We look after small CNC lathes in other people's workshops, and customers keep asking us to run them unattended. I want our own machine tending cell to put next to them: four drawers of blanks, a six-axis arm and a guard, about 60 a year. We'll repair them on site, so one technician with hand keys has to get at anything that wears. We're a sheet metal and machine shop with a sand foundry nearby. We have no hard moulds or dies, and two fitters do the assembly.

The operator must be able to load blanks while the arm keeps working. I need at least 350 blanks of 16 mm diameter, 22 long, and the arm has to get at every one. Each drawer carries 223 N (22.7 kg). People will lean on an open drawer's handle with 300 N, and shove full drawers shut at 1 m/s. The arm carries 7 kg including its tooling, on an ISO 9409-1-31.5-4-M5 flange, reaches at least 800 mm from its first axis to the wrist centre, and repeats within ±0.1 mm. Expect coolant mist and chips.

With the drawers shut, keep it within 1.5 by 1.0 m of floor and under 450 kg. It moves on a normal pallet jack, 550 mm over the forks and 85 high when lowered, and stands on concrete. The guard must be at least 1.8 m high, and opening it must stop the arm; the lathe's front closes one side. On site there's a 230 V, 16 A single-phase socket, air at 5.5 bar, and the lathe's 24 V robot interface with its 19-pole plug.

## Design

**Loading without stopping the arm**

The operator and the arm need the same blanks from different sides. With drawers that open only toward the operator, the arm would have to reach into the cabinet, where there are only about 110 mm from one tray's floor to the next. A turntable would need a round floor area for the same blanks. I let each drawer run out both ways: 480 mm to the operator, or 480 mm to the arm. One can be refilled while another is being emptied.

A tray holds a routed acetal plate of 406 x 610 mm with 12 x 12 nests. The nests are 17 mm wide for the 16 mm blanks, at 27 x 44 mm pitch, so the fingers have room between them. Three plates hold 432 blanks, and a fourth makes it 576. The fourth drawer can start empty for finished parts.

A tray with its levers weighs about 17 kg, so a full drawer is about 40 kg on a pair of bought slides rated for 60 kg.

**Where the arm stands**

A pedestal beside the cabinet would take floor and need aligning at every site. I put the arm on the cabinet top, at the end near the lathe. The worst pick is the far corner nest of the lowest drawer, with the gripper plumb. The links are 440 mm and √(420² + 35²) = 421 mm, so the shoulder can be at most 861 mm from the wrist centre. Standing upright on the top plate, the arm would need about 920 mm. Tilted 30° toward the drawers on a welded wedge, the shoulder comes forward, and it needs about 850 mm. That settles the wedge. Its screws alone would let it shift by 0.5 mm to each side whenever it is refitted, so two 8 mm dowels place it on the top plate. Reach from the first axis is 50 + 440 + 421 = 911 mm.

**A latch that a hand or a hook can work**

The arm has to open the drawers too, without a motor for each. A ball detent would let go when shoved. Instead, two steel levers lie along each side of the tray, with their inner ends meshing as gear teeth, so pressing either handle lowers all four. Their notches seat on 8 mm pins in the end panels. The arm presses the handle with a plain hook on its tool. I estimate 30 N at the handle.

Above each notch is a 24 mm mouth whose walls catch a drawer that arrives fast. A full drawer at 1 m/s brings ½ × 40 × 1² = 20 J. Inductive sensors look through the near panel and see a lever only when its notch is seated.

The handles are 14 mm bars of 7075 aluminium. With 300 N in the middle of 668 mm, bending is 300 × 668 / 4 = 50 N m, or 186 MPa, which 7075 carries easily with its yield strength of about 500.

**Joints**

±0.1 mm rules out ordinary gears with backlash, so all six axes have strain wave reducers with crossed roller bearings. A motor in line with the shoulder would stand about 180 mm out from the arm's middle. Lying across the turret and driving by belt, it stays inside, and the cover ends at 106 mm. J1 to J5 are belt driven; J6 is in line.

J2 decides the motor size. The payload alone gives 7 × 9.81 × 0.94 = 65 N m at full stretch. With the links' weight, and the grippers counted on top, I estimate 137 N m. A 1.27 N m motor through 34:22 and 100:1 gives 157 N m after 20% losses, and the reducer's average limit brings that to 140. Its peak is 204, so 67 are left to accelerate. J3 is as tight: 60.9 of 61 N m. J1 has 113 N m rated and 178 peak, J4 and J5 have 18 and 44, and J6 has 9.4 and 23. J3's motor runs fastest: 410°/s is 68 rpm, times 80 and 34/22, or 8450 rpm against its limit of 8500.

At J2, J3 and J5 the reducer alone places the link. The bearing opposite floats on a wave spring, and its trunnion finds its middle before it is screwed fast, so the two sides don't fight.

**Making sixty a year without dies**

The links are sand cast in A356 with walls of about 5 mm. The motor windows also serve as core prints. The two reducer carriers are milled from 6061 plate, since almost every face on them works. The side covers are printed in PA12: domed shapes, and no mould.

The cabinet is laser-cut, folded S235. Its end panels are 5 mm pans, welded to braces and a shelf. Welding moves things, so the lock pins' holes are reamed in line afterwards, and the wedge's top is ground after welding. The guard is 25 mm slotted profile with 6 mm polycarbonate held in the slots, so it needs a saw, a drill and a tap, and a router for the panes.

**Cables and supply**

The controller is bought closed and stands on the shelf. The arm's cables go up outside the far end panel, through a steel duct above the top drawer, and plug into the arm's base. Twelve lines pass through a pipe in the hollow J1 reducer, and those for the outer joints go on through hollow trunnions and a pipe in J4. Tool air and signals come out on top of the forearm and go on in a coiled dress. A lithium cell behind a side hatch keeps the encoder counts and is changed with the power on.

Pendant stop, controller stop, door switch and the lathe's stop contacts form two channels.

**Assembly and service**

Weld, ream and coat the cabinet, and fit its feet, controller and back sheet. Build each drawer on the bench and fit the lowest first. Then push in its lock pins, seat the latch, and tighten the pivots through 7.5 mm key holes in the panels. Sensors, top plate and wedge follow. The arm goes up from its base, then cables, covers and tooling, and the guard comes last. Pulleys slide on and are held by set screws, so no bearing takes a pressing force. Belts J2, J3 and J5 are behind screwed covers. J1 and J4 have no hatch, so their carriers must come off, and for J1 the upper arm and turret before that; closed housings cost that, and it is too much for work on site.

**Check against the brief**

- Loading while the arm works: missed, as the drawers allow it, but not yet safely. A tray's end closes its own bay, but with neighbouring drawers out on opposite sides a hand can pass from one bay into the next and reach through to the arm, 520 mm in; this needs a risk assessment, and the way between the bays must be shut. Only 6 mm lie between a tray's end and the tray above, so it has to be checked that a sheet stiff enough clears both. The model that follows has none of the changes asked for in this list, and all of them must be in it before release.
- 350 blanks: met, 432 with three plates. Every nest is within reach, the worst by about 10 mm.
- 223 N a drawer: met, 40 of the slides' 60 kg.
- 300 N on an open handle: missed, though the handle itself holds. With a full drawer the slides see about 70 kg against 60, so a stronger pair is needed, chosen and tested with the 300 N out at the handle; thicker slides would narrow the tray. Leaning also opens the latch, which takes only 30 N, and the drawer can run away under the hands. It needs a release that a push downward can't work, and a hook to suit.
- Shoving at 1 m/s: to be tested. I expect marks in the levers' mouths and up to 0.25 mm of set in the tray walls. The pivots may slip and are then reset through the key holes. Such damage can add up from shove to shove, so this stays open: the drawer needs a buffer that takes the 20 J before the latch does.
- 7 kg: not shown. By estimate the arm holds it at full stretch with the load's centre at the flange, but with almost nothing spare at J2 and J3, and the grippers lie beyond the flange. The links must be weighed and both sums repeated with the load's true centre; a joint that falls short needs a larger drive. The controller runs such moves with reduced acceleration.
- Flange: met, four M5 on a 31.5 mm circle and a 40 mm spigot. Reach: met, 911 mm. Repeatability: to be tested.
- Mist and chips: covers have gaskets and joints have seals; to be tested.
- Floor: met, 1325 x 880 mm over foot bars and door catch.
- Mass: met by estimate, 390 kg; to be weighed.
- Pallet jack: it fits, with 700 mm between the foot bars and 90 under the shelf. That is only 5 mm over the lowered forks, so the floor must be even. Lifting is to be tested.
- Guard: the height is met, 2.0 m, and opening the door stops the arm. A safe stop is missed: there is no guard lock, so stopping time is to be tested. The arm can reach the panes, so the door needs a lock that opens only once the arm stands still, but from inside at any time. The fixed rail over the door's free end is 1.95 m up, where not everyone reaches a release, so a lower place for it has to be worked out. Nothing holds the side leaf's foot, so a hard pull there on the locked door is to be tested. Toward the lathe the foot bars reach 35 mm past the guard, and nothing closes the gap this leaves; it needs a strip to suit each lathe.
- Supply: met, 230 V with a 10 A breaker on the 16 A socket, about 500 W on average, air at 5.5 bar, 19-pole plug.
- Two fitters for 60 a year: not shown; the hours for one cell are still to be added up.
- Hand keys on site: met for the near latches and the belts of J2, J3 and J5. The far latches' key holes and the far slides' screws face the lathe, so a way to them without moving the anchored cell must be found; changing reducers and cables on site isn't planned out either. Missed for J1, whose belt is reached only with the upper arm and turret off; J4's carrier has to come off too. Both housings need an opening for changing the belt with the joint in place; cables run through the belts' loops, so they must unplug there. The room for it has to be worked out, and also for lowering J1's motor out of its belt, as it stands only 2 mm over the base's floor.

Weak spots remain. With four full drawers out and the arm stretched, the cell tips at about 2°, so it must be anchored through its hollow jack screws. The door's side leaf is held only at its top. The top plate has no dowels to the panels, so the arm's positions must be taught again once the plate has been off; after the wedge alone, they are only checked. Nothing but zones set in the controller keeps the arm off the panes, and off itself near the ends of its ranges. The panels' corner reliefs need deburring by hand.

design.py (build123d, millimetres) builds the pieces and their assembly, and ends with product, the parts list, where each made piece names the folder of its shop programs. Its other words: bodies: what moves as one, the first standing still; joins: how the copies of a body hold; joints: a tree, each at 0 in the pose drawn; stops: copies that meet at the end of a range; couples: gears, screws, belts and cables; springs: their two ends; cables: drawn only; order: each copy with the way it comes from, and how far; show: about six seconds of the product at work; carries: the load of its use; yearly: how many are made in a year; spec: the ratings, loads, sizes and flows of such a product; drives: what moves each axis; tools: tool points with their payload. Part 1 of 5:

FILE: design.py
"""Machine tending cell: a cabinet with four two-way drawers, a six-axis arm on a wedge, and a guard with a folding door."""

import math
from bisect import bisect
from collections import defaultdict, namedtuple
from contextlib import contextmanager
from functools import cache
from itertools import accumulate, pairwise

from build123d import *


# ---------------------------------------------------------------- sizes: general
CLEAR = {3: 3.4, 4: 4.5, 5: 5.5, 6: 6.6, 8: 9, 10: 11}  # clearance holes
PITCH = {3: 0.5, 4: 0.7, 5: 0.8, 6: 1, 8: 1.25, 10: 1.5, 12: 1, 16: 2}  # M12 is fine, for the sensors
CAP_HEAD = {3: 5.5, 4: 7, 5: 8.5, 6: 10, 8: 13, 10: 16}  # ISO 4762
BUTTON_HEAD = {3: (5.7, 1.65), 4: (7.6, 2.2), 5: (9.5, 2.75), 6: (10.5, 3.3), 8: (14, 4.4), 10: (17.5, 5.5)}  # ISO 7380
LEAD = 0.5  # lead-in chamfers
EDGE_BREAK = 0.3  # milled off the open edges of the large laser-cut pieces; it isn't drawn
SLIP, TIGHT = 0.04, 0.02  # off a pilot's diameter, and off the hole of a pressed pin
DRAFT = math.tan(math.radians(1.5))

# ---------------------------------------------------------------- sizes: arm
ARM_AT, WEDGE_ANGLE = (385, 645, 1168), 30  # middle of the arm's foot
SHOULDER_OUT, SHOULDER_UP, UPPER_ARM, ELBOW_OFFSET, FOREARM, WRIST = 50, 330, 440, 35, 420, 80
POSE = {"J1": -30, "J2": -16, "J3": -36, "J4": 18, "J5": 36, "J6": -70}
# J3 is counted between its two links; against the base, with J2 moving too, that makes 528 degrees.
# The controller ends these ranges. Just past them J1 to J3 meet rubber buffers; the wrist's axes have none.
# An axis is mastered with a level on its link's machined faces.
RANGE = {"J1": (-170, 170), "J2": (-100, 145), "J3": (-70, 213), "J4": (-190, 190), "J5": (-125, 125), "J6": (-360, 360)}
BUFFERED = {"J1": (-171, 171), "J2": (-100.5, 145.5), "J3": (-71.5, 215)}
PAD, SADDLE, SADDLE_WIDE = (14, 40, 5), (15.5, 10), 20  # the buffers; the saddle's nose lies so far out from its corner
WALL = 5  # of the castings

# strain wave units: flange and its thickness, pilot, seat to output face, flange screws, output boss, its screws and its dowel
Reducer = namedtuple("Reducer", "size flange thick body long ring count screw out out_ring out_count out_screw pin_ring shaft")
SIZE25 = Reducer(25, 110, 10, 86, 22, 98, 8, 5, 66, 46, 8, 8, 54, 35)
SIZE20 = Reducer(20, 90, 9, 70, 21, 80, 8, 4, 54, 38, 8, 6, 43, 14)
SIZE17 = Reducer(17, 76, 7, 60, 17, 68, 8, 3, 42, 26, 6, 4, 28, 25)
OUTPUT_PIN = 5  # it is pressed into a link on the bench, clocks it on its reducer, and takes the torque if the screws slip
PILOT_DEPTH = 3  # of an output boss in its link

# servo motors: square, pilot, screw circle, shaft, and the lengths of stator, brake and encoder
# Like a robot maker's own, they are short and fast, have tapped flanges and are made to order
Motor = namedtuple("Motor", "watts torque square pilot ring screw shaft reach stator brake encoder")
MOTOR400 = Motor(400, 1.27, 60, 50, 70, 5, 14, 26, 56, 22, 20)
MOTOR200 = Motor(200, 0.64, 60, 50, 70, 5, 14, 26, 42, 22, 20)
MOTOR100 = Motor(100, 0.32, 40, 30, 46, 3, 8, 19.5, 36, 20, 16)

# timing belts: pitch, teeth on motor and reducer, belt width, pulley width, pitch line over the pulley
Belt = namedtuple("Belt", "pitch small large width pulley line")
BELT5M, BELT3M = Belt(5, 22, 34, 12, 15, 0.57), Belt(3, 20, 36, 9, 11.5, 0.38)
BELT_LENGTH = {"J1": 305, "J2": 385, "J3": 535, "J4": 174, "J5": 315}
TAKE_UP = 3  # in the carriers' pockets, so that the motors can be drawn back as far as their plates let them

# motor plates: thickness, outline, screws, their size and their oversize holes for tensioning
Plate = namedtuple("Plate", "thick outline spots screw hole")
PLATE60 = Plate(3, ((-25, -25, 8), (42, -29, 4), (42, 29, 4), (-42, 29, 4), (-42, 16, 4)), ((39, 22), (39, -22), (-39, 22)), 5, 7)
PLATE40 = Plate(2.5, ((-30, -13, 4), (-18, -19, 4), (18, -19, 4), (30, -13, 4), (30, 13, 4), (18, 19, 4), (-18, 19, 4), (-30, 13, 4)),
                ((28, 0), (-28, 0)), 4, 5.5)

# forked joints: half widths of hub, gap and cover seat; web under the output screws; support bearing; trunnion
Fork = namedtuple("Fork", "reducer hub gap seat web bearing pilot flange ring screw bore")
FORK2 = Fork(SIZE25, 55, 58, 74, 9, (50, 65, 7), 66, 88, 77, 5, 40)
FORK3 = Fork(SIZE20, 47, 50, 65, 8, (40, 52, 7), 53, 72, 63, 4, 32)
FORK5 = Fork(SIZE17, 32, 35, 46, 4.5, (25, 37, 7), 38, 54, 46, 3, 18)
TRUNNION_FLANGE = 4
# The reducer alone places a link. Its trunnion finds its middle in the bearing before it is screwed fast, and the bearing floats on a wave spring.
TRUNNION_PLAY, JOURNAL_PLAY, FLOAT = 0.4, 0.02, 1.5
WAVE_SPRING, WAVE_FREE, WAVES = (1.6, 0.8), 2.1, {FORK2: 5, FORK3: 4, FORK5: 3}


def centres(belt, joint):
    """The centre distance that a stock belt gives."""
    straight = BELT_LENGTH[joint] - belt.pitch * (belt.small + belt.large) / 2
    step = belt.pitch * (belt.large - belt.small) / math.pi
    return (straight + math.sqrt(straight**2 - 2 * step**2)) / 4


# base and J1
FOOT, FOOT_THICK, FOOT_HOLES = 190, 15, 156
FOOT_PINS, SPOT_FACE, FOOT_WASHER = 172, (22, 1.5), (20, 10.5, 2)  # two dowels place the arm on its wedge
BASE_TOP, BASE_FLOOR, BASE_REAR, BASE_SIDE = 109, 6, -137, 77
BASE_PLAN = [(36, -34, 40), (36, 34, 40), (-40, 40, 34), (-86, 64, -10), (-121, 40, 14), (-121, -40, 14), (-86, -64, -10), (-40, -40, 34)]
BASE_SCREWS = [(55, 53), (55, -53), (-55, 55), (-55, -55), (-124, 43), (-124, -43)]
BASE_DOWELS = [(67, 22), (-20, 66)]
CARRIER_TOP, CARRIER_STEP, J1_SEAT, J1_WEB = 163, 148, 138, 9
STOP_PIN, STOP_SLEEVE, STOP_RADIUS, STOP_GROOVE = (10, 24), (14, 9), 61.5, (16, 10)  # a pin under the turret, in a groove
J1_PIPE = (28, 25)
J1_MOTOR = -centres(BELT5M, "J1")
REAR_WINDOW, REAR_PLATE, REAR_SCREWS, REAR_MIDDLE = (58, 54), (84, 80, 4), (72, 68), 60
SIDE_WINDOW, SIDE_COVER, SIDE_SCREWS, SIDE_MIDDLE = (54, 58), (80, 82, 2), (68, 70), 62
HATCH_GASKET, HATCH_GAP = 1, 0.8  # rubber, free and squeezed

# turret and J2
TURRET_BOTTOM, TURRET_FLOOR, TURRET_ROOF, ROOF_HOLE = 166, 175, 259, 62
FEED_RIB = (48, 5)  # on the floor, wide and high: through it the belt cheek feeds the J1 boss as the casting freezes
TURRET_SIDE = [(62, 188, 20), (160, 232, -78), (SHOULDER_OUT, SHOULDER_UP, 66), (-52, 188, 20)]
J2_MOTOR_X = -5
J2_MOTOR = (J2_MOTOR_X, SHOULDER_UP - math.sqrt(centres(BELT5M, "J2") ** 2 - (SHOULDER_OUT - J2_MOTOR_X) ** 2))
TURRET_SCREWS = [(-54, 176), (62, 176), (76, 250), (108, 349), (33, 388.5), (-31, 283)]

# upper arm and J3
HUB_RADIUS, UPPER_CROTCH = 58, 293
UPPER_ROWS = [(8, -52, 52, -55, 55, 4), (70, -52, 52, -52, 52, 4), (140, -53, 53, -47, 47, 4), (200, -60, 60, -47, 47, 4.5),
              (250, -61, 61, -52, 52, 5), (300, -61, 61, -54, 54, 5)]
UPPER_SIDE = [(210, -24, 24), (UPPER_ARM, 0, 56), (210, 24, 24)]
J3_MOTOR = UPPER_ARM - centres(BELT5M, "J3")
UPPER_SCREWS = [(216, 42.5), (216, -42.5), (350, 47), (350, -47), (476, 36), (476, -36)]

# elbow and J4
ELBOW_FRONT, J4_SEAT, J4_FRONT, J4_WEB = 92, 115.5, 127, 6.5
ELBOW_TOP, ELBOW_BOTTOM, ELBOW_SIDE = 83, -42, 45
ELBOW_SCREWS = [(36, 74), (-36, 74), (36, -33), (-36, -33)]
ELBOW_DOWELS = [(40, -2), (-40, -14)]
ELBOW_PROFILE = [(105, ELBOW_BOTTOM + 12, 12), (105, ELBOW_TOP - 12, 12), (34, ELBOW_TOP - 40, 40), (0, 0, 52)]
J4_PIPE = (17, 15)
J4_MOTOR = ELBOW_OFFSET - centres(BELT3M, "J4")

# forearm and J5
FOREARM_ROOT, FOREARM_CROTCH, CROTCH_HOLE = J4_SEAT + SIZE17.long - PILOT_DEPTH, 338, 35
FOREARM_ROWS = [(FOREARM_ROOT - 4, -43, 43, -44, 44, 2.1), (160, -43, 43, -44, 44, 2.5), (215, -43, 43, -44, 44, 4), (280, -43, 43, -45, 45, 5),
                (345, -43, 43, -46, 46, 5)]
FOREARM_SIDE = [(227, -19, 22), (FOREARM, 0, 46), (227, 19, 22)]
J5_MOTOR = FOREARM - centres(BELT3M, "J5")
FOREARM_SCREWS = [(232, 36), (232, -36), (352, 39.5), (352, -39.5), (450, 30), (450, -30)]
PORT_AT, PORT_SEAT, PORT_HOLE, PORT_SCREWS = 245, 48, 20, 34  # tool signals and air, on top of the forearm

# wrist and J6
WRIST_RADIUS, WRIST_FRONT, J6_DIAMETER, J6_ADAPTER, J6_LONG, J6_RING, J6_OUT, J6_OUT_RING = 42, 40, 64, 6, 15.5, 57, 51, 46
J6_PINS = 54  # the circle of the adapter's two dowels
FLANGE_THICK, FLANGE_DISC = 12, 5
FLANGE_SPIGOT, FLANGE_BORE, FLANGE_RING = 40, 20, 31.5  # ISO 9409-1-31.5-4-M5

# side covers
COVER_WALL, GASKET, SQUEEZED = 2.5, 2, 1.4  # foam; collars on the cover stop the squeeze
COLLAR = 2.6  # over the screw's size
# seat, outline, screws and their size, height of lugs and of the low dome, the raised middle, its height over belt and cables,
# its slant in the printer, and the cable clamp under it: its distance from the axis, and its direction
Cover = namedtuple("Cover", "fork axis side screws size lug low middle belt cable slant clamp")
COVER2 = Cover(FORK2, (SHOULDER_OUT, SHOULDER_UP), TURRET_SIDE, TURRET_SCREWS, 4, 11.5, 17, [(*J2_MOTOR, 35), (SHOULDER_OUT, SHOULDER_UP, 47)], 31,
               29, Rot(0, 65, 0), (63, 66))
COVER3 = Cover(FORK3, (UPPER_ARM, 0), UPPER_SIDE, UPPER_SCREWS, 4, 11.5, 17, [(J3_MOTOR - 6, 0, 34), (UPPER_ARM, 0, 40)], 31, 27,
               Rot(0, 0, 24), (110, 0))
COVER5 = Cover(FORK5, (FOREARM, 0), FOREARM_SIDE, FOREARM_SCREWS, 3, 9.5, 14, [(J5_MOTOR - 30, 0, 27), (FOREARM, 0, 31)], 23,
               21, Rot(0, 0, 0), (82, 0))
CLAMP_SCREWS, CLAMP_BORES, BUNDLE_HIGH, PAIR_HIGH, COUPLING_LONG = 32, (21, 18), 14.5, 11, 16
BRACKET_SHEET, BRACKET_DROP, BRACKET_SCREWS = 4, 25, [(63, -5), (63, -17)]  # carries the clamp under J1
COVERS = {"J2": COVER2, "J3": COVER3, "J5": COVER5}

# encoder board, on the base's floor, and its cell, on the side cover
BOARD, BOARD_AT, BOARD_HOLES, BOARD_STANDOFF = (50, 54, 1.6), (13, -19), (42, 46), 6
BOARD_PLUGS = [(x, y) for x in (-14, 0, 14) for y in (15, 7)]
BOARD_INLET, BOARD_CELL = (-6, -6), (8, -22)
CELL, CELL_HIGH = (17, 50.5), 11  # ER17505

# ---------------------------------------------------------------- sizes: tooling
STEM, STEM_LONG, STEM_SCREWS = 50, 60, 24
STEM_BORE, ADAPTER_BORE = 22, (18, 30)  # to save weight
GRIPPER_TILT, GRIPPER_OUT, ADAPTER_APEX, ADAPTER_GRIP = 25, 26, 42, 12
GRIPPER, GRIPPER_HIGH, GRIPPER_SCREWS, JAW_TOP, JAW_STROKE, JAW_HOLES = 50, 38, 38, 43, 6, (20.5, 26.5)
GRIPPER_PINS = 20  # two dowels under each gripper
FINGER_LONG, FINGER_WIDE, FINGER_OPEN = 50, 8, 11
HOOK_SHEET, HOOK_REACH, HOOK_DROP, HOOK_PLAY = 4, 88, 8, 2  # the notch, from the tool's axis and under the screws

# ---------------------------------------------------------------- sizes: cabinet
WIDTH, DEPTH, TOP, TOP_THICK = 520, 810, 1085, 10
PANEL, PANEL_FLANGE, PANEL_BOTTOM = 5, 55, 42
PANEL_TOP, MIDDLE = TOP - TOP_THICK, WIDTH / 2
INSIDE = DEPTH - 2 * PANEL_FLANGE
FOOT_BAR, FOOT_SPREAD, FOOT_IN, BAR_SCREWS, BAR_SCREW_IN = (690, 90, 15), 614, 10, (-160, 0, 160), 22
# Unloaded it tips at 14 degrees, but at 2 with four full drawers out and the arm stretched: in use it is anchored.
# Each of the four M10 floor anchors goes through a hollow jack screw, which is run down to the floor once the cell is level
# The anchors come with the site and aren't drawn
ANCHOR_AT, ANCHOR_BORE, JACK_LONG = (245, -25), 10.5, 40
TOP_SCREWS, TOP_SCREW_IN, SILL_SCREWS = (-190, -60, 60, 190), 33, {"near": (120, 400), "far": (110, 170), "left": (34, 776)}
BRACE, BRACE_IN = (48, 32, 4), 2 * PANEL  # they stand clear of the panels' bends
BRACE_LEVELS = (531, PANEL_TOP - BRACE[0] / 2)
SHELF_TOP, SHELF_DEEP, SHELF = 120, 30, 3  # a lowered pallet jack goes under it
# A sheet on the arm's side shuts the way past the controller into the guarded room
BACK_SHEET, BACK_LEVEL, BACK_SCREWS = (760, 440, 2), 320, (736, 360)
CONTROLLER, CONTROLLER_AT, CONTROLLER_SCREWS = (320, 470, 378), (5, 420), (220, 400)
WEDGE_X, WEDGE_WIDE, WEDGE_PLATE, WEDGE_TOP, WEDGE_SCREWS = (290, 500), 220, 12, (210, 15), (150, 150)
WEDGE_PINS = 150  # two dowels place the wedge on the top plate
SKIM = 0.3  # ground off the arm's seat after welding
CABLE_HOLE, TOP_GROMMET, PANEL_GROMMETS = 40, (135, 560), [(135, 1040), (420, 300), (420, 230)]
DUCT, DUCT_LONG, DUCT_FLOOR = (70, 47, 3), 225, 1027  # it carries the arm's cables over the top drawer
SMALL_HOLE, SMALL_GROMMET, EARTH_AT = 20, (293, 305), (470, 200)
GLANDS = {"power": (620, 300), "signals": (580, 300), "door": (540, 300), "arm earth": (500, 300), "sensors": (460, 300),
          "mains": (620, 230), "pendant": (580, 230), "machine": (540, 230), "earth": (500, 230)}  # on the controller's back
LOOMS = {-1: [(-182, 596), (-74, 626), (3, 590)], 1: [(190, 628), (70, 628), (8, 590)]}  # the sensors' leads, on the near panel
AIR_UNIT, AIR_SCREWS, BLOCK_AT, FITTING_SCREWS = (158, 365), 64, (268, 410), 110

# ---------------------------------------------------------------- sizes: drawers
DRAWER_PITCH, TOP_DRAWER, TRAVEL, DRAWER_OUT = 114.3, 908, 480, (-1, 1, 0, 0)
TRAY, TRAY_SIDE, TRAY_END, TRAY_SHEET = 500, 86, 108, 3
SLIDE_THICK, SLIDE_HIGH, SLIDE_LEVEL, OVERRUN = 19, 45, 25, 2  # the slides end a little past the latch
SHIM = (430, 28, 1)  # chosen at assembly, up to 2 thick, so that each slide has its side space in the welded cabinet
TRAY_WIDE = INSIDE - 2 * (SLIDE_THICK + SHIM[2])
SLIDE_SCREWS, TRAY_SCREWS = (-212, -162, -23.5, 23.5, 162, 212), (-200, 0, 200)
PIVOT_OUT, PIVOT_LEVEL, PIN_LEVEL, PIN_OUT, STOP_OUT, HANDLE_OUT = 80, 76, 100, TRAVEL / 2, 177, 300
KEY_HOLE = 7.5  # in the end panels: it passes a hex key, but no finger
PIN, PIN_COLLAR, PIN_LONG, PIN_ROOT, NOTCH = 8, (18, 8), 18, 1.2, 8.2
PIN_HOLE, PIN_STUD, PIN_THREAD = 10, 16, 13  # an M10 stud, in a hole that is reamed in line through the welded cabinet
# The sensors see a lever's hump only while its notch is seated: anywhere else near them, a pin in the mouth or on the ramp holds it down.
SENSOR_OUT, SENSOR_LEVEL, SENSOR_GAP, CLINCH_HOLE = 218, 108, 1.8, 8.7
LEVER, LEVER_HALF, LEVER_GAP, LEVER_PLAY, LEVER_STROKE, LEVER_MODULE = 5, 13, 4, 0.8, 6, 2  # teeth and stroke
# Over the notch lies a wide mouth, whose walls catch a drawer that comes at 1 m/s
MOUTH, HUMP, RAMP_FOOT = 24, (17.5, -27), 55
STEP_TURN, HUMP_TURN = 3, 5.6  # of a lever, with a pin on the mouth's floor and on the hump
HANDLE, HANDLE_RISE, HANDLE_EYE, HANDLE_THREAD, STOP_DROP, STRAP = 14, 6, 9, 14, 2.5, 2
SPRING, SPRING_WIRE, SPRING_COILS, SPRING_FREE, SPRING_FITTED, SPRING_DROP = 11, 1.6, 11, 55, 40, 21
FIXTURE, NESTS, NEST_PITCH, LIFT_HANDLE, LIFT_OUT = (406, 610, 8), (12, 12), (27, 44), 180, 272
NEST, NEST_LEAD, FIRST_NEST = 17, 1, -120  # the first column leaves the gripper its room beside the handles of the shut drawers
# The plastic plate grows with the heat: a hole in its middle places it, and a slot at one end squares it and keys it
LOCATOR, LOCATOR_PLAY, LOCATORS = 10, 0.2, [(0, 0), (0, 288)]
BLANKS = [(0, row) for row in (2, 3, *range(7, 12))] + [(2, row) for row in range(2, 9)]
LIFT_HIGH = 58

# ---------------------------------------------------------------- sizes: guard
# It is open above, and at the far side, which stands against the lathe.
BAR, GUARD_TOP, GUARD_LONG, PANE, PANE_LAP = 25, 2000, 1230, 6, 7
HINGE_POST, FAR_POST = WIDTH - PANEL - BAR, 245
DOOR_GAP, DOOR_BOTTOM, DOOR_TOP, DOOR_RIGHT = 12, 165, 1940, GUARD_LONG
DOOR_LEFT = HINGE_POST + BAR + DOOR_GAP
DOOR_RAILS = (DOOR_BOTTOM + BAR / 2, TOP + BAR / 2, DOOR_TOP - BAR / 2)
HINGE_LEVELS, FOLD_LEVELS, HINGE_HIGH, HINGE_THICK, NUT_PITCH = (207, 1044, 1885), (250, 1040, 1850), 50, 7, 25
POST_SCREWS, GUSSET, GUSSET_SHEET, CASTER_HIGH, CASTER_BAR, CASTER_SCREWS = (400, 800), 75, 3, 85, 330, (150, 290)
WASHER, STRIKE, STRIKE_SCREWS = (17, 6.4, 3), (86, 20, 3), 70  # the washers bridge the slots' lips
END_CAP, CAP_PEG = 2, (5.3, 7)  # black caps cover the sawn ends of stiles and top rails
PENDANT_AT, PENDANT, CRADLE_SCREWS = 1210, (60, 140, 325), 130


# ---------------------------------------------------------------- features
X, Y, Z = Vector(1, 0, 0), Vector(0, 1, 0), Vector(0, 0, 1)
UP, DOWN = (Align.CENTER, Align.CENTER, Align.MIN), (Align.CENTER, Align.CENTER, Align.MAX)
ADD, CUT = Mode.ADD, Mode.SUBTRACT


def facing(way, *point):
    """A place on a face: its z points out of the face."""
    return Plane(point, x_dir=Y if abs(way.X) > 0.9 else X, z_dir=way).location


def ring(place, diameter, count, start=None):
    start = 180 / count if start is None else start
    return [place * Rot(0, 0, start + k * 360 / count) * Pos(diameter / 2, 0) for k in range(count)]


def corners(place, across, along):
    return [place * Pos(u * across / 2, v * along / 2) for u in (-1, 1) for v in (-1, 1)]


def lifted(spots, height):
    return [spot * Pos(0, 0, height) for spot in spots]


def side(y):
    return Plane.XZ.offset(-y)


def outline(circles, inset=0.0):
    """Arcs about (x, y, radius), counter-clockwise, joined by their tangents; a negative radius is a hollow."""
    circles = [(Vector(x, y), r - inset) for x, y, r in circles]
    normals = [math.atan2((b - a).Y, (b - a).X) - math.acos((r - s) / (b - a).length) for (a, r), (b, s) in zip(circles, circles[1:] + circles[:1])]
    edges = []
    for k, (centre, radius) in enumerate(circles):
        come, go, (beyond, further) = normals[k - 1], normals[k], circles[(k + 1) % len(circles)]
        sweep = (go - come) % math.tau if radius > 0 else -((come - go) % math.tau)
        ways = [Vector(math.cos(a), math.sin(a)) for a in (come, come + sweep / 2, go)]
        edges += [Edge.make_three_point_arc(*(centre + way * radius for way in ways)),
                  Edge.make_line(centre + ways[2] * radius, beyond + ways[2] * further)]
    return Face(Wire(edges))


def oblong(across, along, radius, x=0.0, y=0.0):
    """A rounded rectangle, as circles for outline."""
    return [(x + u * (across / 2 - radius), y + v * (along / 2 - radius), radius) for u, v in ((1, -1), (1, 1), (-1, 1), (-1, -1))]


def polygon(points):
    return Face(Wire.make_polygon(points))


def prism(place, sketch, length, mode=ADD):
    extrude(place * sketch, amount=length, dir=(Plane(place) if isinstance(place, Location) else place).z_dir, mode=mode)


def swell(circles, stations, plane=side, mode=ADD):
    """A loft through one outline, drawn in by (level, inset)."""
    add(Solid.make_loft([(plane(level) * outline(circles, inset)).outer_wire() for level, inset in stations]), mode=mode)


def block(xs, ys, zs, mode=ADD):
    with Locations((min(xs), min(ys), min(zs))):
        Box(*(abs(b - a) for a, b in (xs, ys, zs)), align=Align.MIN, mode=mode)


def boss(spots, diameter, height, mode=ADD):
    with Locations(*spots):
        Cylinder(diameter / 2, height, align=UP, mode=mode)


def turned(profile, spots=(Pos(),), mode=ADD):
    """A profile of (radius, z), revolved about each spot's z."""
    shape = Solid.revolve(Plane.XZ * polygon(profile), 360, Axis.Z)
    add([spot * shape for spot in spots], mode=mode)


def drill(spots, diameter, depth):
    with Locations(*spots):
        Cylinder(diameter / 2, depth, align=DOWN, mode=CUT)


def tap(spots, size, depth):
    """A blind thread, with the tap drill's hole below it."""
    core, below = (size - PITCH[size]) / 2, depth + 2 * PITCH[size]
    turned([(0, 0), (size / 2, 0), (size / 2, -depth), (core, -depth), (core, -below), (0, -below - 0.6 * core)], spots, CUT)


def ream(spots, diameter, depth):
    """A blind reamed hole, with the drill's point below it."""
    core, below = diameter / 2 - 0.1, depth + 0.5
    turned([(0, 0), (diameter / 2, 0), (diameter / 2, -depth), (core, -depth), (core, -below), (0, -below - 0.6 * core)], spots, CUT)


def dowel_slot(spots, size):
    toward = (spots[1].inverse() * spots[0]).position.normalized() / 2
    return outline([(way * toward.X, way * toward.Y, size / 2) for way in (1, -1)])


def dowel_seats(spots, size, depth):
    """A hole for the first dowel, and for the second a slot that points at the first."""
    drill(spots[:1], size, depth)
    prism(spots[1], dowel_slot(spots, size), -depth, CUT)


def seat(spot, diameter, depth):
    """A fitting bore with its lead-in."""
    r = diameter / 2
    turned([(0, 0), (r + LEAD, 0), (r, -LEAD), (r, -depth), (0, -depth)], [spot], CUT)


def lens(half, high=70):
    """Two walls that lean in from a parting at y = 0 of the sketch; a negative high makes them lean out."""
    tip, high = half - DRAFT * high, abs(high)
    return polygon([(half, 0), (tip, high), (-tip, high), (-half, 0), (-tip, -high), (tip, -high)])


def section(x, y0, y1, z0, z1, n):
    """A link's outline across X; n: 2 an ellipse, 6 nearly square. Both halves lean in from the middle by the draft."""
    y, mid, half, edges = (y0 + y1) / 2, (z0 + z1) / 2, (y1 - y0) / 2, []
    for high in (z1 - mid, z0 - mid):
        lean = DRAFT * abs(high)
        turns = [k * math.pi / 400 for k in range(401)]
        rise = [abs(math.sin(t)) ** (2 / n) if 0 < k < 400 else 0 for k, t in enumerate(turns)]
        fine = [Vector(x, y + (half - lean * r) * math.copysign(abs(math.cos(t)) ** (2 / n), math.cos(t)), mid + high * r)
                for t, r in zip(turns, rise)]
        run = [0, *accumulate((b - a).length for a, b in zip(fine, fine[1:]))]
        spots = [(bisect(run, s := run[-1] * k / 12) - 1, s) for k in range(1, 12)]
        points = [fine[0], *(fine[i] + (fine[i + 1] - fine[i]) * ((s - run[i]) / (run[i + 1] - run[i])) for i, s in spots), fine[-1]]
        ways = [Vector(0, -lean, way * high).normalized() * (run[-1] / 12) for way in (1, -1)]
        edges.append(Edge.make_spline(points, ways, parameters=list(range(13)), scale=False))
    return Wire(edges)


def trunk(rows, wall=0.0):
    """A smooth body along X through rows of (x, y0, y1, z0, z1, n); with a wall, the room inside it."""
    return Solid.make_loft([section(x, y0 + wall, y1 - wall, z0 + wall, z1 - wall, n) for x, y0, y1, z0, z1, n in rows])


# ---------------------------------------------------------------- arm: places that links and their fittings share
def drive_side(fork, x, z=0.0):
    return facing(Y, x, fork.seat, z)


def cable_side(fork, x, z=0.0):
    return facing(-Y, x, -fork.seat, z)


def plate_spots(place, plate):
    return [place * Pos(u, v) for u, v in plate.spots]


def cover_spots(fork, points, way):
    return [facing(Y * way, x, fork.seat * way, z) for x, z in points]


def output_spots(place, reducer):
    return ring(place, reducer.out_ring, reducer.out_count)


def output_pin(place, reducer):
    return ring(place, reducer.pin_ring, 1, 0)


def output_holes(place, reducer, web):
    drill(output_spots(place, reducer), CLEAR[reducer.out_screw], web)
    drill(output_pin(place, reducer), OUTPUT_PIN - TIGHT, web)


FOOT_DOWELS, FOOT_SPOTS = ring(facing(-Z, 0, 0, 0), FOOT_PINS, 2, 90), corners(Pos(0, 0, FOOT_THICK), FOOT_HOLES, FOOT_HOLES)
J1_REDUCER = facing(-Z, 0, 0, J1_SEAT)
J1_PLATE = facing(-Z, J1_MOTOR, 0, BASE_TOP) * Rot(0, 0, 90)
J1_DOWELS = [facing(-Z, x, y, BASE_TOP) for x, y in BASE_DOWELS]
J2_PLATE = drive_side(FORK2, *J2_MOTOR)
J3_PLATE = drive_side(FORK3, J3_MOTOR) * Rot(0, 0, 180)
J4_REDUCER = facing(-X, J4_SEAT, 0, ELBOW_OFFSET)
J4_PLATE = facing(-X, ELBOW_FRONT, 0, J4_MOTOR)
J4_DOWELS = [facing(-X, ELBOW_FRONT, y, z) for y, z in ELBOW_DOWELS]
J5_PLATE = drive_side(FORK5, J5_MOTOR)
REAR_FACE = facing(-X, BASE_REAR, 0, REAR_MIDDLE)
BASE_EARTH = facing(-X, BASE_REAR, -34, 10)
SIDE_FACE = facing(-Y, 0, -BASE_SIDE, SIDE_MIDDLE)
BOARD_SPOTS = corners(Pos(*BOARD_AT, BASE_FLOOR), *BOARD_HOLES)
REAR_SEAT, SIDE_SEAT = lifted([REAR_FACE, SIDE_FACE], HATCH_GAP)
PORT_FACE = Pos(PORT_AT, 0, PORT_SEAT)
PORT_SPOTS = ring(PORT_FACE, PORT_SCREWS, 2, 0)
J6_SPOTS = ring(facing(X, WRIST_FRONT, 0, 0), J6_RING, 6, 0)
WRIST_DOWELS, J6_DOWELS = (ring(face, J6_PINS, 2, 90) for face in (facing(X, WRIST_FRONT, 0, 0), Pos(0, 0, J6_ADAPTER)))


def clamp_place(cover):
    return cable_side(cover.fork, *cover.axis) * Rot(0, 0, cover.clamp[1]) * Pos(-cover.clamp[0], 0)


def machine_cheeks(cover, plate_at, plate):
    """The fork of a joint: reducer on the +y cheek, trunnion and cable clamp on the other, motor plate and both covers."""
    fork, (x, z), screws, size = cover.fork, cover.axis, cover.screws, cover.size
    reducer, thick = fork.reducer, fork.seat - fork.gap + 2
    seat(drive_side(fork, x, z), reducer.body, thick)
    drill(ring(drive_side(fork, x, z), reducer.ring, reducer.count), reducer.screw, thick)
    seat(cable_side(fork, x, z), fork.pilot, thick)
    drill(ring(cable_side(fork, x, z), fork.ring, 4), fork.screw, thick)
    tap(plate_spots(plate_at, plate), plate.screw, plate.screw + 3.5)
    tap(ring(clamp_place(cover), CLAMP_SCREWS, 2, 90), 4, 6.5)
    tap(cover_spots(fork, screws, 1) + cover_spots(fork, screws, -1), size, 2.5 * size - 0.5)


def machine_hub(fork):
    """The link in a fork: the reducer's output on +y, screwed from inside through the bearing's seat on -y."""
    reducer, (_, outside, width) = fork.reducer, fork.bearing
    output = fork.seat - reducer.long
    seat(facing(Y, 0, fork.hub, 0), reducer.out, fork.hub - output)
    output_holes(facing(Y, 0, output, 0), reducer, fork.web)
    seat(facing(-Y, 0, -fork.hub, 0), outside, width)
    drill([facing(-Y, 0, -fork.hub, 0)], outside - 3, fork.hub + output - fork.web)  # on to the screws' spot face


def window(x, z, square, ys):
    """A motor's way in, which is also a core print."""
    prism(side(max(ys)), outline(oblong(square + 4, square + 4, 7, x, z)), abs(ys[1] - ys[0]))


def slot(fork, profile):
    """The gap of a fork whose cheeks lean away from the parting."""
    with BuildPart() as gap:
        prism(side(100), polygon(profile), 200)
        prism(Plane.YZ, lens(fork.gap, -70), 600, Mode.INTERSECT)
    return gap.part


# ---------------------------------------------------------------- arm: base
def level(z):
    return Plane.XY.offset(z)


@cache
def base_casting(stock=0.0):
    top = BASE_TOP + stock
    with BuildPart() as p:
        swell(oblong(FOOT, FOOT, 12), [(-stock, -DRAFT * stock), (FOOT_THICK, DRAFT * FOOT_THICK)], level)
        swell(BASE_PLAN, [(-stock, -DRAFT * (BASE_TOP + stock)), (top, DRAFT * stock)], level)
        for pad in (oblong(20, REAR_PLATE[0] + 2, 4, BASE_REAR + 8.5, 0), oblong(SIDE_COVER[0] + 2, 20, 4, 0, 8.5 - BASE_SIDE)):
            swell(pad, [(-stock, -2 * DRAFT / 3 * (BASE_TOP + stock)), (top, 2 * DRAFT / 3 * stock)], level)
        add(base_room(stock), mode=CUT)
    return p.part


def base_room(stock):
    top = BASE_TOP + stock + 1
    with BuildPart() as p:
        swell(BASE_PLAN, [(BASE_FLOOR, WALL + DRAFT * (BASE_TOP - BASE_FLOOR)), (top, WALL - DRAFT * (stock + 1))], level)
        for spots, radius in ((BASE_SCREWS, 9), (BASE_DOWELS, 6.5)):
            for spot in map(Vector, spots):  # each boss widens into the wall
                wall = spot + (spot - min((Vector(x, y) for x, y, _ in BASE_PLAN), key=lambda centre: (centre - spot).length)).normalized() * 12
                swell([(spot.X, spot.Y, radius), (wall.X, wall.Y, radius + 5)], [(0, -DRAFT * BASE_TOP), (top, DRAFT * (stock + 1))], level, CUT)
    return p.part


@cache
def make_arm_base():
    with BuildPart() as p:
        add(base_casting())
        block((BASE_REAR - 10, BASE_REAR), (-60, 60), (0, BASE_TOP), CUT)
        block((-60, 60), (-BASE_SIDE - 10, -BASE_SIDE), (FOOT_THICK + 4, BASE_TOP), CUT)
        drill(FOOT_SPOTS, CLEAR[10], FOOT_THICK)
        drill(FOOT_SPOTS, *SPOT_FACE)
        dowel_seats(FOOT_DOWELS, 8, 9)
        tap([Pos(x, y, BASE_TOP) for x, y in BASE_SCREWS], 6, 14)
        drill([Pos(x, y, BASE_TOP) for x, y in BASE_DOWELS], 5 - TIGHT, 6)
        for face, opening in ((REAR_FACE, REAR_WINDOW), (SIDE_FACE, SIDE_WINDOW)):
            prism(face, outline(oblong(*opening, 8)), -12, CUT)
        tap(corners(REAR_FACE, *REAR_SCREWS), 4, 9)
        tap([BASE_EARTH], 6, 8)
        drill(BOARD_SPOTS, *SPOT_FACE)
        drill(BOARD_SPOTS, 3, BASE_FLOOR)
        drill(corners(SIDE_FACE, *SIDE_SCREWS), 4, 12)
    return p.part


def belt_pocket(reducer, distance, half):
    """The room for a reducer's flange and for the belt to its motor, which lies along -x."""
    with BuildSketch() as s:
        Circle(reducer.ring / 2 + 8.5)
        with Locations((-(distance + half + TAKE_UP) / 2, 0)):
            RectangleRounded(distance + half + TAKE_UP, 2 * half, 9)
    return s.sketch


def stop_groove():
    """It leaves a land at the rear, which the sleeve meets from either side."""
    end = BUFFERED["J1"][1] - math.degrees((STOP_GROOVE[0] - STOP_SLEEVE[0]) / 2 / STOP_RADIUS)
    with BuildSketch() as s:
        SlotArc(Edge.make_circle(STOP_RADIUS, start_angle=-end, end_angle=end), STOP_GROOVE[0])
    return s.sketch


@cache
def make_j1_carrier():
    with BuildPart() as p:
        prism(level(BASE_TOP), outline(BASE_PLAN), CARRIER_TOP - BASE_TOP)
        block((BASE_REAR, -76), (-80, 80), (CARRIER_STEP, CARRIER_TOP), CUT)
        prism(level(BASE_TOP), belt_pocket(SIZE25, -J1_MOTOR, 31), J1_SEAT - BASE_TOP, CUT)
        seat(J1_REDUCER, SIZE25.body, CARRIER_TOP - J1_SEAT)
        tap(ring(J1_REDUCER, SIZE25.ring, SIZE25.count), SIZE25.screw, 13)
        tap(plate_spots(J1_PLATE, PLATE60), PLATE60.screw, 9)
        dowel_seats(J1_DOWELS, 5, 6)
        tap([facing(-Z, x, y, BASE_TOP) for x, y in BRACKET_SCREWS], 4, 8)
        drill([Pos(x, y, CARRIER_TOP) for x, y in BASE_SCREWS], CLEAR[6], CARRIER_TOP - BASE_TOP)
        drill([Pos(x, y, CARRIER_TOP) for x, y in BASE_SCREWS], 11, CARRIER_TOP - J1_SEAT)
        prism(level(CARRIER_TOP), stop_groove(), -STOP_GROOVE[1], CUT)
    return p.part


# ---------------------------------------------------------------- arm: turret
J1_OUTPUT = J1_SEAT + SIZE25.long
TURRET_BODY = [(85, 160, 14), (24, TURRET_ROOF - 18, 18), (-34, TURRET_ROOF - 22, 22), (-58, TURRET_ROOF - 13, 6), (-70, 190, 30), (-70, 160, 30)]
TURRET_ROOM = [(58, TURRET_FLOOR + 12, 12), (22, TURRET_ROOF - WALL - 12, 12), (-29, TURRET_ROOF - WALL - 12, 12), (-41, 240, 8),
               (-55, TURRET_FLOOR + 12, 12)]
STOP_SPOT = facing(-Z, STOP_RADIUS, 0, CARRIER_TOP - STOP_GROOVE[1] + 1)


@cache
def turret_skin(stock=0.0):
    with BuildPart() as p:
        swell(TURRET_SIDE, [(-FORK2.seat, 0), (-FORK2.gap, -2.5), (-30, -6), (0, -7.5), (30, -6), (FORK2.gap, -2.5), (FORK2.seat, 0)])
        bottom = [(0, TURRET_BOTTOM - 1.5), (80, TURRET_BOTTOM + 0.5), (80, 140), (-80, 140), (-80, TURRET_BOTTOM + 0.5)]
        prism(Plane.YZ.offset(-100), polygon(bottom), 200, CUT)
        boss([Pos(0, 0, J1_OUTPUT - PILOT_DEPTH - stock)], SIZE25.out + 12, 12 + stock)
    return p.part


@cache
def turret_gap():
    """Between the cheeks, above the motor's room."""
    with BuildPart() as p:
        block((-150, 150), (-FORK2.gap, FORK2.gap), (176, 420))
        prism(side(100), outline(TURRET_BODY), 200, CUT)
    return p.part


@cache
def turret_core(prints=0.0):
    with BuildPart() as p:
        prism(side(FORK2.gap + 2), outline(TURRET_ROOM), 2 * FORK2.gap + 4)
        half, high = FEED_RIB[0] / 2, FEED_RIB[1]
        flank = [(half + high, TURRET_FLOOR), (half, TURRET_FLOOR + high)]
        prism(side(FORK2.gap + 2), polygon(flank + [(-x, z) for x, z in flank[::-1]]), FORK2.gap + 2, CUT)
        boss([Pos(0, 0, J1_OUTPUT + J1_WEB)], ROOF_HOLE, TURRET_ROOF - J1_OUTPUT)
        window(*J2_MOTOR, MOTOR400.square, (-FORK2.seat - 1 - prints, FORK2.seat + 1 + prints))
    return p.part


@cache
def make_turret():
    with BuildPart() as p:
        add(turret_skin())
        add([turret_gap(), turret_core()], mode=CUT)
        machine_cheeks(COVER2, J2_PLATE, PLATE60)
        output = facing(-Z, 0, 0, J1_OUTPUT)
        seat(output * Pos(0, 0, PILOT_DEPTH), SIZE25.out, PILOT_DEPTH)
        output_holes(output, SIZE25, J1_WEB)
        drill([output], J1_PIPE[0], J1_WEB)
        drill([STOP_SPOT], STOP_PIN[0] - TIGHT, STOP_PIN[1] + 4)
    return p.part


# ---------------------------------------------------------------- arm: upper arm
CROTCH = [(UPPER_CROTCH, 0), (UPPER_CROTCH - 1, 34), (UPPER_CROTCH - 85, 61), (520, 61)]


@cache
def upper_arm_skin():
    with BuildPart() as p:
        turned([(0, -FORK2.hub), (HUB_RADIUS - 8, -FORK2.hub), (HUB_RADIUS, 6 - FORK2.hub), (HUB_RADIUS, FORK2.hub - 6), (HUB_RADIUS - 8, FORK2.hub),
                (0, FORK2.hub)], [facing(Y, 0, 0, 0)])
        add(trunk(UPPER_ROWS))
        swell(UPPER_SIDE, [(-FORK3.seat, 0), (-FORK3.gap, -1.5), (0, -3), (FORK3.gap, -1.5), (FORK3.seat, 0)])
        add(slot(FORK3, CROTCH + [(x, -z) for x, z in CROTCH[:0:-1]]), mode=CUT)
    return p.part


@cache
def upper_arm_core(prints=0.0):
    with BuildPart() as p:
        add(trunk(UPPER_ROWS, WALL + 0.5))
        end = [(UPPER_CROTCH - 12, 0), (UPPER_CROTCH - 13, 31), (UPPER_CROTCH - 106, 61), (520, 61)]
        prism(side(100), polygon(end + [(x, -z) for x, z in end[:0:-1]]), 200, CUT)
        for way in (1, -1):  # the hub's ends and the cover seats are thicker than the trunk's walls
            prism(side(way * 51 + 10), outline([(-20, 0, 58), (-2, 0, 46)]), 20, CUT)
            block((100, 400), (way * 51, way * 70), (-70, 70), CUT)
        boss([facing(Y, 0, -41.5, 0)], 2 * (HUB_RADIUS - WALL - 1), 83)
        boss([facing(-Y, 0, 0, 0)], FORK2.bearing[1] - 8, FORK2.hub + 1 + prints)
        window(J3_MOTOR, 0, MOTOR200.square, (-FORK3.seat - 1 - prints, FORK3.seat + 1 + prints))
    return p.part


@cache
def make_upper_arm():
    with BuildPart() as p:
        add(upper_arm_skin())
        add(upper_arm_core(), mode=CUT)
        machine_hub(FORK2)
        machine_cheeks(COVER3, J3_PLATE, PLATE60)
    return p.part


# ---------------------------------------------------------------- arm: buffers
def on_edge(start, end, along):
    """A place on a side outline that runs counter-clockwise from start to end."""
    way = (Vector(end) - Vector(start)).normalized()
    point = Vector(start) + way * along
    return Plane((point.X, 0, point.Y), x_dir=(way.X, 0, way.Y), z_dir=(way.Y, 0, -way.X)).location


def on_tangent(first, second, along):
    (*a, r), (*b, s) = first, second
    span = Vector(b) - Vector(a)
    out = span.normalized().rotate(Axis.Z, -math.degrees(math.acos((r - s) / span.length)))
    return on_edge(Vector(a) + out * r, Vector(b) + out * s, along)


J2_PADS = [on_tangent(*TURRET_BODY[:2], 34), on_tangent(*TURRET_BODY[2:4], 8)]
J3_PAD = on_edge(*[(x, -z) for x, z in CROTCH[2:0:-1]], 77)


@cache
def make_buffer_pad():
    with BuildPart() as p:
        extrude(outline(oblong(*PAD[:2], 3)), amount=PAD[2])
    return p.part


@cache
def make_buffer_saddle():
    """It sits astride the upper corner of the crotch, which is its origin."""
    below, corner, behind = map(Vector, CROTCH[:3])
    down, back = ((end - corner).normalized() * 22 for end in (below, behind))
    with BuildPart() as p:
        with BuildSketch():
            Polygon(*map(tuple, (Vector(), down, down + X * 6, Vector(SADDLE) + Vector(6, -8), Vector(SADDLE) + Vector(-6, 8), back + Y * 6, back)),
                    align=None)
        extrude(amount=SADDLE_WIDE)
    return p.part


# ---------------------------------------------------------------- arm: elbow
ELBOW_MOUTH = [(y, z) for y, z in ((35.5, -23), (35.5, 64), (24.5, 75), (-24.5, 75), (-35.5, 64), (-35.5, -23), (-24.5, -34), (24.5, -34))]


def pillow(circles, half, edge, inset=0.0):
    """A side outline, drawn to both sides with draft, and its edges rounded."""
    with BuildPart() as p:
        extrude(side(0) * outline(circles, inset), amount=half, both=True, taper=1)
        fillet([e for face in p.faces().filter_by(Axis.Y) for e in face.edges()], edge)
    return p.part


@cache
def elbow_skin(stock=0.0):
    with BuildPart() as p:
        add(pillow(ELBOW_PROFILE, ELBOW_SIDE, 9, -0.6))
        block((ELBOW_FRONT + stock, 150), (-60, 60), (-70, 100), CUT)
        boss([facing(Y, 0, -FORK3.hub - stock, 0)], 76, 2 * (FORK3.hub + stock))
    return p.part


@cache
def elbow_core(prints=0.0):
    with BuildPart() as p:
        add(pillow(ELBOW_PROFILE, ELBOW_SIDE - WALL - 1, 4, WALL))
        block((ELBOW_FRONT - 18, 150), (-60, 60), (-70, 100), CUT)
        boss([facing(way * Y, 0, way * 34.5, 0) for way in (1, -1)], 64, 10, CUT)
        prism(Plane.YZ.offset(ELBOW_FRONT - 22), polygon(ELBOW_MOUTH), 23 + prints)
        boss([facing(-Y, 0, 0, 0)], FORK3.bearing[1] - 8, FORK3.hub + 1 + prints)
    return p.part


@cache
def make_elbow():
    with BuildPart() as p:
        add(elbow_skin())
        add(elbow_core(), mode=CUT)
        machine_hub(FORK3)
        tap([facing(X, ELBOW_FRONT, y, z) for y, z in ELBOW_SCREWS], 5, 12)
        drill([facing(X, ELBOW_FRONT, y, z) for y, z in ELBOW_DOWELS], 4 - TIGHT, 6)
    return p.part


J4_CARRIER = oblong(2 * ELBOW_SIDE, ELBOW_TOP - ELBOW_BOTTOM, 9, 0, (ELBOW_TOP + ELBOW_BOTTOM) / 2)
J4_POCKET = facing(X, ELBOW_FRONT, 0, ELBOW_OFFSET) * Rot(0, 0, 90)


@cache
def make_j4_carrier():
    with BuildPart() as p:
        prism(Plane.YZ.offset(ELBOW_FRONT), outline(J4_CARRIER), J4_FRONT - ELBOW_FRONT)
        prism(J4_POCKET, belt_pocket(SIZE17, ELBOW_OFFSET - J4_MOTOR, 21), J4_SEAT - ELBOW_FRONT, CUT)
        seat(J4_REDUCER, SIZE17.body, J4_FRONT - J4_SEAT)
        tap(ring(J4_REDUCER, SIZE17.ring, SIZE17.count), SIZE17.screw, 7)
        tap(plate_spots(J4_PLATE, PLATE40), PLATE40.screw, 8)
        dowel_seats(J4_DOWELS, 4, 7)
        screws = [facing(X, J4_FRONT, y, z) for y, z in ELBOW_SCREWS]
        drill(screws, CLEAR[5], J4_FRONT - ELBOW_FRONT)
        drill(screws, 9.5, 10)
    return p.part


# ---------------------------------------------------------------- arm: forearm
J4_OUTPUT = J4_SEAT + SIZE17.long


@cache
def forearm_skin(stock=0.0):
    with BuildPart() as p:
        add(trunk(FOREARM_ROWS))
        block((100, FOREARM_ROOT - stock), (-60, 60), (-60, 60), CUT)
        swell(FOREARM_SIDE, [(-FORK5.seat, 0), (-FORK5.gap, -1), (0, -2), (FORK5.gap, -1), (FORK5.seat, 0)])
        swell(oblong(50, 32, 10, PORT_AT), [(38, -2), (PORT_SEAT + stock, -2 + (10 + stock) / 5)], level)
        crotch = [(FOREARM_CROTCH + 1, 0), (FOREARM_CROTCH, 36), (FOREARM_CROTCH - 14, 55), (500, 55)]
        add(slot(FORK5, crotch + [(x, -z) for x, z in crotch[:0:-1]]), mode=CUT)
    return p.part


@cache
def forearm_core(prints=0.0):
    with BuildPart() as p:
        add(trunk(FOREARM_ROWS, WALL - 0.5))
        block((100, J4_OUTPUT + J4_WEB), (-60, 60), (-60, 60), CUT)
        block((FOREARM_CROTCH - 9, 400), (-60, 60), (-60, 60), CUT)
        for way in (1, -1):
            block((218, 400), (way * 34.5, way * 60), (-60, 60), CUT)
        boss([facing(X, FOREARM_CROTCH - 12, 0, 0)], CROTCH_HOLE, 14 + prints)
        window(J5_MOTOR, 0, MOTOR100.square, (-FORK5.seat - 1 - prints, FORK5.seat + 1 + prints))
    return p.part


@cache
def make_forearm():
    with BuildPart() as p:
        add(forearm_skin())
        add(forearm_core(), mode=CUT)
        machine_cheeks(COVER5, J5_PLATE, PLATE40)
        output = facing(-X, J4_OUTPUT, 0, 0)
        seat(output * Pos(0, 0, PILOT_DEPTH), SIZE17.out, PILOT_DEPTH)
        output_holes(output, SIZE17, J4_WEB)
        drill([output], J4_PIPE[0], J4_WEB)
        drill([PORT_FACE], PORT_HOLE, 12)
        drill(PORT_SPOTS, 3, 12)
    return p.part


# ---------------------------------------------------------------- arm: wrist
@cache
def wrist_skin(stock=0.0):
    with BuildPart() as p:
        r, half = WRIST_RADIUS, FORK5.hub
        boss([facing(Y, 0, -half - stock, 0)], 2 * (r - 12), 2 * (half + stock))
        turned([(0, -half), (r - 12, -half), (r - 4, -29), (r - 0.5, -22), (r + 0.5, 0), (r - 0.5, 22), (r - 4, 29), (r - 12, half), (0, half)],
               [facing(Y, 0, 0, 0)])
        boss([facing(X, 0, 0, 0)], J6_DIAMETER, WRIST_FRONT + 5)
        block((WRIST_FRONT + stock, 60), (-50, 50), (-50, 50), CUT)
    return p.part

@cache
def wrist_core(prints=0.0):
    with BuildPart() as p:
        prism(Plane.YZ, outline(oblong(43, 43, 5)), WRIST_FRONT + 1 + prints)
        boss([facing(-X, 0, 0, 0)], 43, 23)
        boss([facing(-X, 0, 0, 0)], 34, 34)
        boss([facing(-Y, 0, 0, 0)], FORK5.bearing[1] - 8, FORK5.hub + 1 + prints)
    return p.part


@cache
def make_wrist():
    with BuildPart() as p:
        add(wrist_skin())
        add(wrist_core(), mode=CUT)
        machine_hub(FORK5)
        tap(J6_SPOTS, 3, 8)
        drill(WRIST_DOWELS, 4 - TIGHT, 7)
    return p.part


def washer_profile(bore, r, thick):
    return [(bore + LEAD, 0), (r - LEAD, 0), (r, LEAD), (r, thick - LEAD), (r - LEAD, thick), (bore + LEAD, thick),
            (bore, thick - LEAD), (bore, LEAD)]


J6_ADAPTER_PROFILE = washer_profile(MOTOR100.pilot / 2, J6_DIAMETER / 2, J6_ADAPTER)


@cache
def make_j6_adapter():
    with BuildPart() as p:
        turned(J6_ADAPTER_PROFILE)
        top = Pos(0, 0, J6_ADAPTER)
        drill(ring(top, J6_RING, 6, 0), CLEAR[3], J6_ADAPTER)
        drill(ring(top, MOTOR100.ring, 4), CLEAR[3], J6_ADAPTER)
        drill(ring(top, MOTOR100.ring, 4), 6, 3.2)
        dowel_seats(J6_DOWELS, 4, J6_ADAPTER)
    return p.part


FLANGE_PROFILE = [(FLANGE_BORE / 2, -FLANGE_THICK), (27 - LEAD, -FLANGE_THICK), (27, LEAD - FLANGE_THICK), (27, FLANGE_DISC - FLANGE_THICK),
                  (FLANGE_SPIGOT / 2 - SLIP / 2, FLANGE_DISC - FLANGE_THICK),
                  (FLANGE_SPIGOT / 2 - SLIP / 2, -LEAD), (FLANGE_SPIGOT / 2 - LEAD, 0), (FLANGE_BORE / 2 + LEAD, 0), (FLANGE_BORE / 2, -LEAD)]
FLANGE_PIN = ring(Pos(), FLANGE_RING, 1, 45)


@cache
def make_tool_flange():
    with BuildPart() as p:
        turned(FLANGE_PROFILE)
        drill(ring(Pos(0, 0, FLANGE_DISC - FLANGE_THICK), J6_OUT_RING, 6), CLEAR[3], FLANGE_DISC)
        drill(ring(Pos(), FLANGE_RING, 4, 0), 5, FLANGE_THICK)
        drill(FLANGE_PIN, 5 - TIGHT, 6)
    return p.part


# ---------------------------------------------------------------- arm: trunnions, plates, pipes, covers
def trunnion_profile(fork):
    """From the seat on the cheek, at z = 0, inward through the cheek into the link's bearing."""
    inner, _, width = fork.bearing
    bore, journal, pilot, rim = fork.bore / 2, (inner - JOURNAL_PLAY) / 2, (fork.pilot - TRUNNION_PLAY) / 2, fork.flange / 2
    cheek, hub = fork.gap - fork.seat + 1.5, fork.hub - fork.seat
    return [(bore + 1, hub - width), (journal - LEAD, hub - width), (journal, hub - width + LEAD), (journal, hub + FLOAT),
            (journal + 2, hub + FLOAT), (journal + 2, cheek), (pilot - LEAD, cheek), (pilot, cheek + LEAD), (pilot, 0),
            (rim, 0), (rim, TRUNNION_FLANGE - LEAD), (rim - LEAD, TRUNNION_FLANGE), (bore + 2, TRUNNION_FLANGE), (bore, TRUNNION_FLANGE - 2),
            (bore, hub - width + 1)]


@cache
def make_trunnion(fork):
    with BuildPart() as p:
        turned(trunnion_profile(fork))
        drill(ring(Pos(0, 0, TRUNNION_FLANGE), fork.ring, 4), CLEAR[fork.screw], TRUNNION_FLANGE)
    return p.part


@cache
def make_motor_plate(plate, motor):
    top = Pos(0, 0, plate.thick)
    with BuildPart() as p:
        extrude(outline(plate.outline), amount=plate.thick)
        drill([top], motor.pilot + 0.3, plate.thick)
        drill(ring(top, motor.ring, 4), CLEAR[motor.screw], plate.thick)
        drill(plate_spots(top, plate), plate.hole, plate.thick)
    return p.part


PIPE_LONG = {J1_PIPE: J1_OUTPUT + J1_WEB - BASE_TOP + 2, J4_PIPE: J4_OUTPUT + J4_WEB - ELBOW_FRONT + 2}


def pipe_profile(pipe):
    """Keeps the cables off the fast hollow shaft; it is bonded into the link."""
    outer, bore, long = pipe[0] / 2, pipe[1] / 2, PIPE_LONG[pipe]
    return [(bore + LEAD, -long), (outer - 0.2, -long), (outer - 0.2, -9), (outer - SLIP / 2, -8), (outer - SLIP / 2, 0), (outer + 0.8, 0),
            (outer + 0.8, 1.5), (bore + 1, 1.5), (bore, 0.5), (bore, LEAD - long)]


@cache
def make_cable_pipe(pipe):
    with BuildPart() as p:
        turned(pipe_profile(pipe))
    return p.part


def make_side_cover(joint, way):
    """Printed: a low dome on the cheek's outline, raised over the belt on +y and over the cables on -y."""
    cover = COVERS[joint]
    start, high = cover.fork.seat + SQUEEZED, cover.belt if way > 0 else cover.cable
    at = lambda height: side(way * (start + height))
    spots = lifted(cover_spots(cover.fork, cover.screws, way), SQUEEZED)

    def domes(wall):
        low, top = cover.low - wall, high - wall
        swell(cover.side, [(-wall, wall), (0.45 * low, wall + 0.7), (0.8 * low, wall + 3.2), (low, wall + 9)], at)
        swell(cover.middle, [(low - 3, wall - 2), ((low + top) / 2, wall + 1.2), (top - 1.5, wall + 5), (top, wall + 9)], at)

    with BuildPart() as room:
        domes(COVER_WALL)
        boss(lifted(spots, -3), 2 * cover.size + 3, cover.low + 3, CUT)
        boss(lifted(spots, cover.lug - 1.8), CAP_HEAD[cover.size] + 5.5, cover.low, CUT)
    with BuildPart() as p:
        domes(0)
        add(room.part, mode=CUT)
        boss(lifted(spots, -SQUEEZED), cover.size + COLLAR, SQUEEZED + 1)
        boss(lifted(spots, -SQUEEZED), CLEAR[cover.size], SQUEEZED + cover.lug, CUT)
        boss(lifted(spots, cover.lug), CAP_HEAD[cover.size] + 1.5, high, CUT)
    with BuildPart() as nested:
        add(cover.slant * p.part)
    return nested.part


@cache
def make_gasket(joint):
    cover = COVERS[joint]
    with BuildPart() as p:
        extrude(outline(cover.side), amount=GASKET)
        extrude(outline(cover.side, 5), amount=GASKET, mode=CUT)
        with BuildPart() as lugs:
            boss([Pos(x, z) for x, z in cover.screws], 2 * cover.size + 3.5, GASKET)
            extrude(outline(cover.side, 1), amount=GASKET, mode=Mode.INTERSECT)
        boss([Pos(x, z) for x, z in cover.screws], cover.size + COLLAR + 0.3, GASKET, CUT)
    return p.part


@cache
def make_hatch_gasket(plate, opening, screws):
    with BuildPart() as p:
        extrude(outline(oblong(*plate[:2], 5)), amount=HATCH_GASKET)
        extrude(outline(oblong(*opening, 8)), amount=HATCH_GASKET, mode=CUT)
        boss(corners(Pos(), *screws), CLEAR[4], HATCH_GASKET, CUT)
    return p.part


SOCKET_AT, SOCKET, SOCKET_SCREWS, AIR_INLET = (0, 10), (40, 24), 52, (0, -17)  # on the connector plate, whose y points down


@cache
def make_connector_plate():
    across, high, thick = REAR_PLATE
    top = Pos(0, 0, thick)
    with BuildPart() as p:
        extrude(outline(oblong(across, high, 5)), amount=thick)
        drill(corners(top, *REAR_SCREWS), CLEAR[4], thick)
        extrude(outline(oblong(*SOCKET, 3, *SOCKET_AT)), amount=thick, mode=CUT)
        drill(ring(top * Pos(*SOCKET_AT), SOCKET_SCREWS, 2, 0), 4, thick)
        drill([top * Pos(*AIR_INLET)], CLEAR[10], thick)
    return p.part


@cache
def make_battery_cover():
    across, high, thick = SIDE_COVER
    top = Pos(0, 0, thick)
    with BuildPart() as p:
        extrude(outline(oblong(across, high, 5)), amount=thick)
        drill(corners(top, *SIDE_SCREWS), CLEAR[4], thick)
    return p.part


@cache
def make_encoder_board():
    with BuildPart() as p:
        extrude(outline(oblong(*BOARD[:2], 3)), amount=BOARD[2])
        boss(corners(Pos(), *BOARD_HOLES), 3.2, BOARD[2], CUT)
    return p.part


# ---------------------------------------------------------------- tooling
STEM_SIDES = [facing(way, *way * STEM / 2 + Z * 35) for way in (X, -Y)]  # for the hook and the sensor block
STEM_PIN = ring(Pos(), FLANGE_RING, 1, 225)
GRIPPER_SEATS = [Rot(0, 0, turn) * Pos(0, 0, ADAPTER_APEX) * Rot(0, GRIPPER_TILT, 0) * Pos(GRIPPER_OUT, 0) for turn in (0, 180)]
GRIPPER_DOWELS = [spot for face in GRIPPER_SEATS for spot in ring(face, GRIPPER_PINS, 2, 90)]
ADAPTER_EDGE = (GRIPPER_SEATS[0] * Pos(GRIPPER_OUT, 0)).position
ADAPTER_PROFILE = [(-STEM / 2, 0), (STEM / 2, 0), (ADAPTER_EDGE.X - 3, ADAPTER_EDGE.Z - 6.5), (ADAPTER_EDGE.X, ADAPTER_EDGE.Z), (0, ADAPTER_APEX),
                   (-ADAPTER_EDGE.X, ADAPTER_EDGE.Z), (3 - ADAPTER_EDGE.X, ADAPTER_EDGE.Z - 6.5)]


@cache
def make_tool_stem():
    with BuildPart() as p:
        prism(level(-PILOT_DEPTH), outline(oblong(STEM, STEM, 8)), STEM_LONG + PILOT_DEPTH)
        seat(facing(-Z, 0, 0, -PILOT_DEPTH), FLANGE_SPIGOT, PILOT_DEPTH)
        boss([Pos()], STEM_BORE, STEM_LONG, CUT)
        boss(ring(Pos(), FLANGE_RING, 4, 0), CLEAR[5], STEM_LONG, CUT)
        boss(FLANGE_PIN, 5, 6, CUT)
        drill(lifted(STEM_PIN, STEM_LONG), 5 - TIGHT, 6)
        tap([spot for face in STEM_SIDES for spot in ring(face, STEM_SCREWS, 2, 0)], 4, 8)
    return p.part


@cache
def make_gripper_adapter():
    with BuildPart() as p:
        prism(side(STEM / 2), polygon(ADAPTER_PROFILE), STEM)
        boss(ring(Pos(), FLANGE_RING, 4, 0), CLEAR[5], ADAPTER_GRIP, CUT)
        boss(ring(Pos(0, 0, ADAPTER_GRIP), FLANGE_RING, 4, 0), 9.5, ADAPTER_APEX, CUT)
        boss(STEM_PIN, 5, 6, CUT)
        boss([Pos()], *ADAPTER_BORE, CUT)
        tap([spot for face in GRIPPER_SEATS for spot in ring(face, GRIPPER_SCREWS, 2, 90)], 4, 9)
        ream(GRIPPER_DOWELS, 4 - TIGHT, 7)
    return p.part


FINGER_SPOTS = [facing(Y, r, 6, FINGER_WIDE / 2) for r in JAW_HOLES]
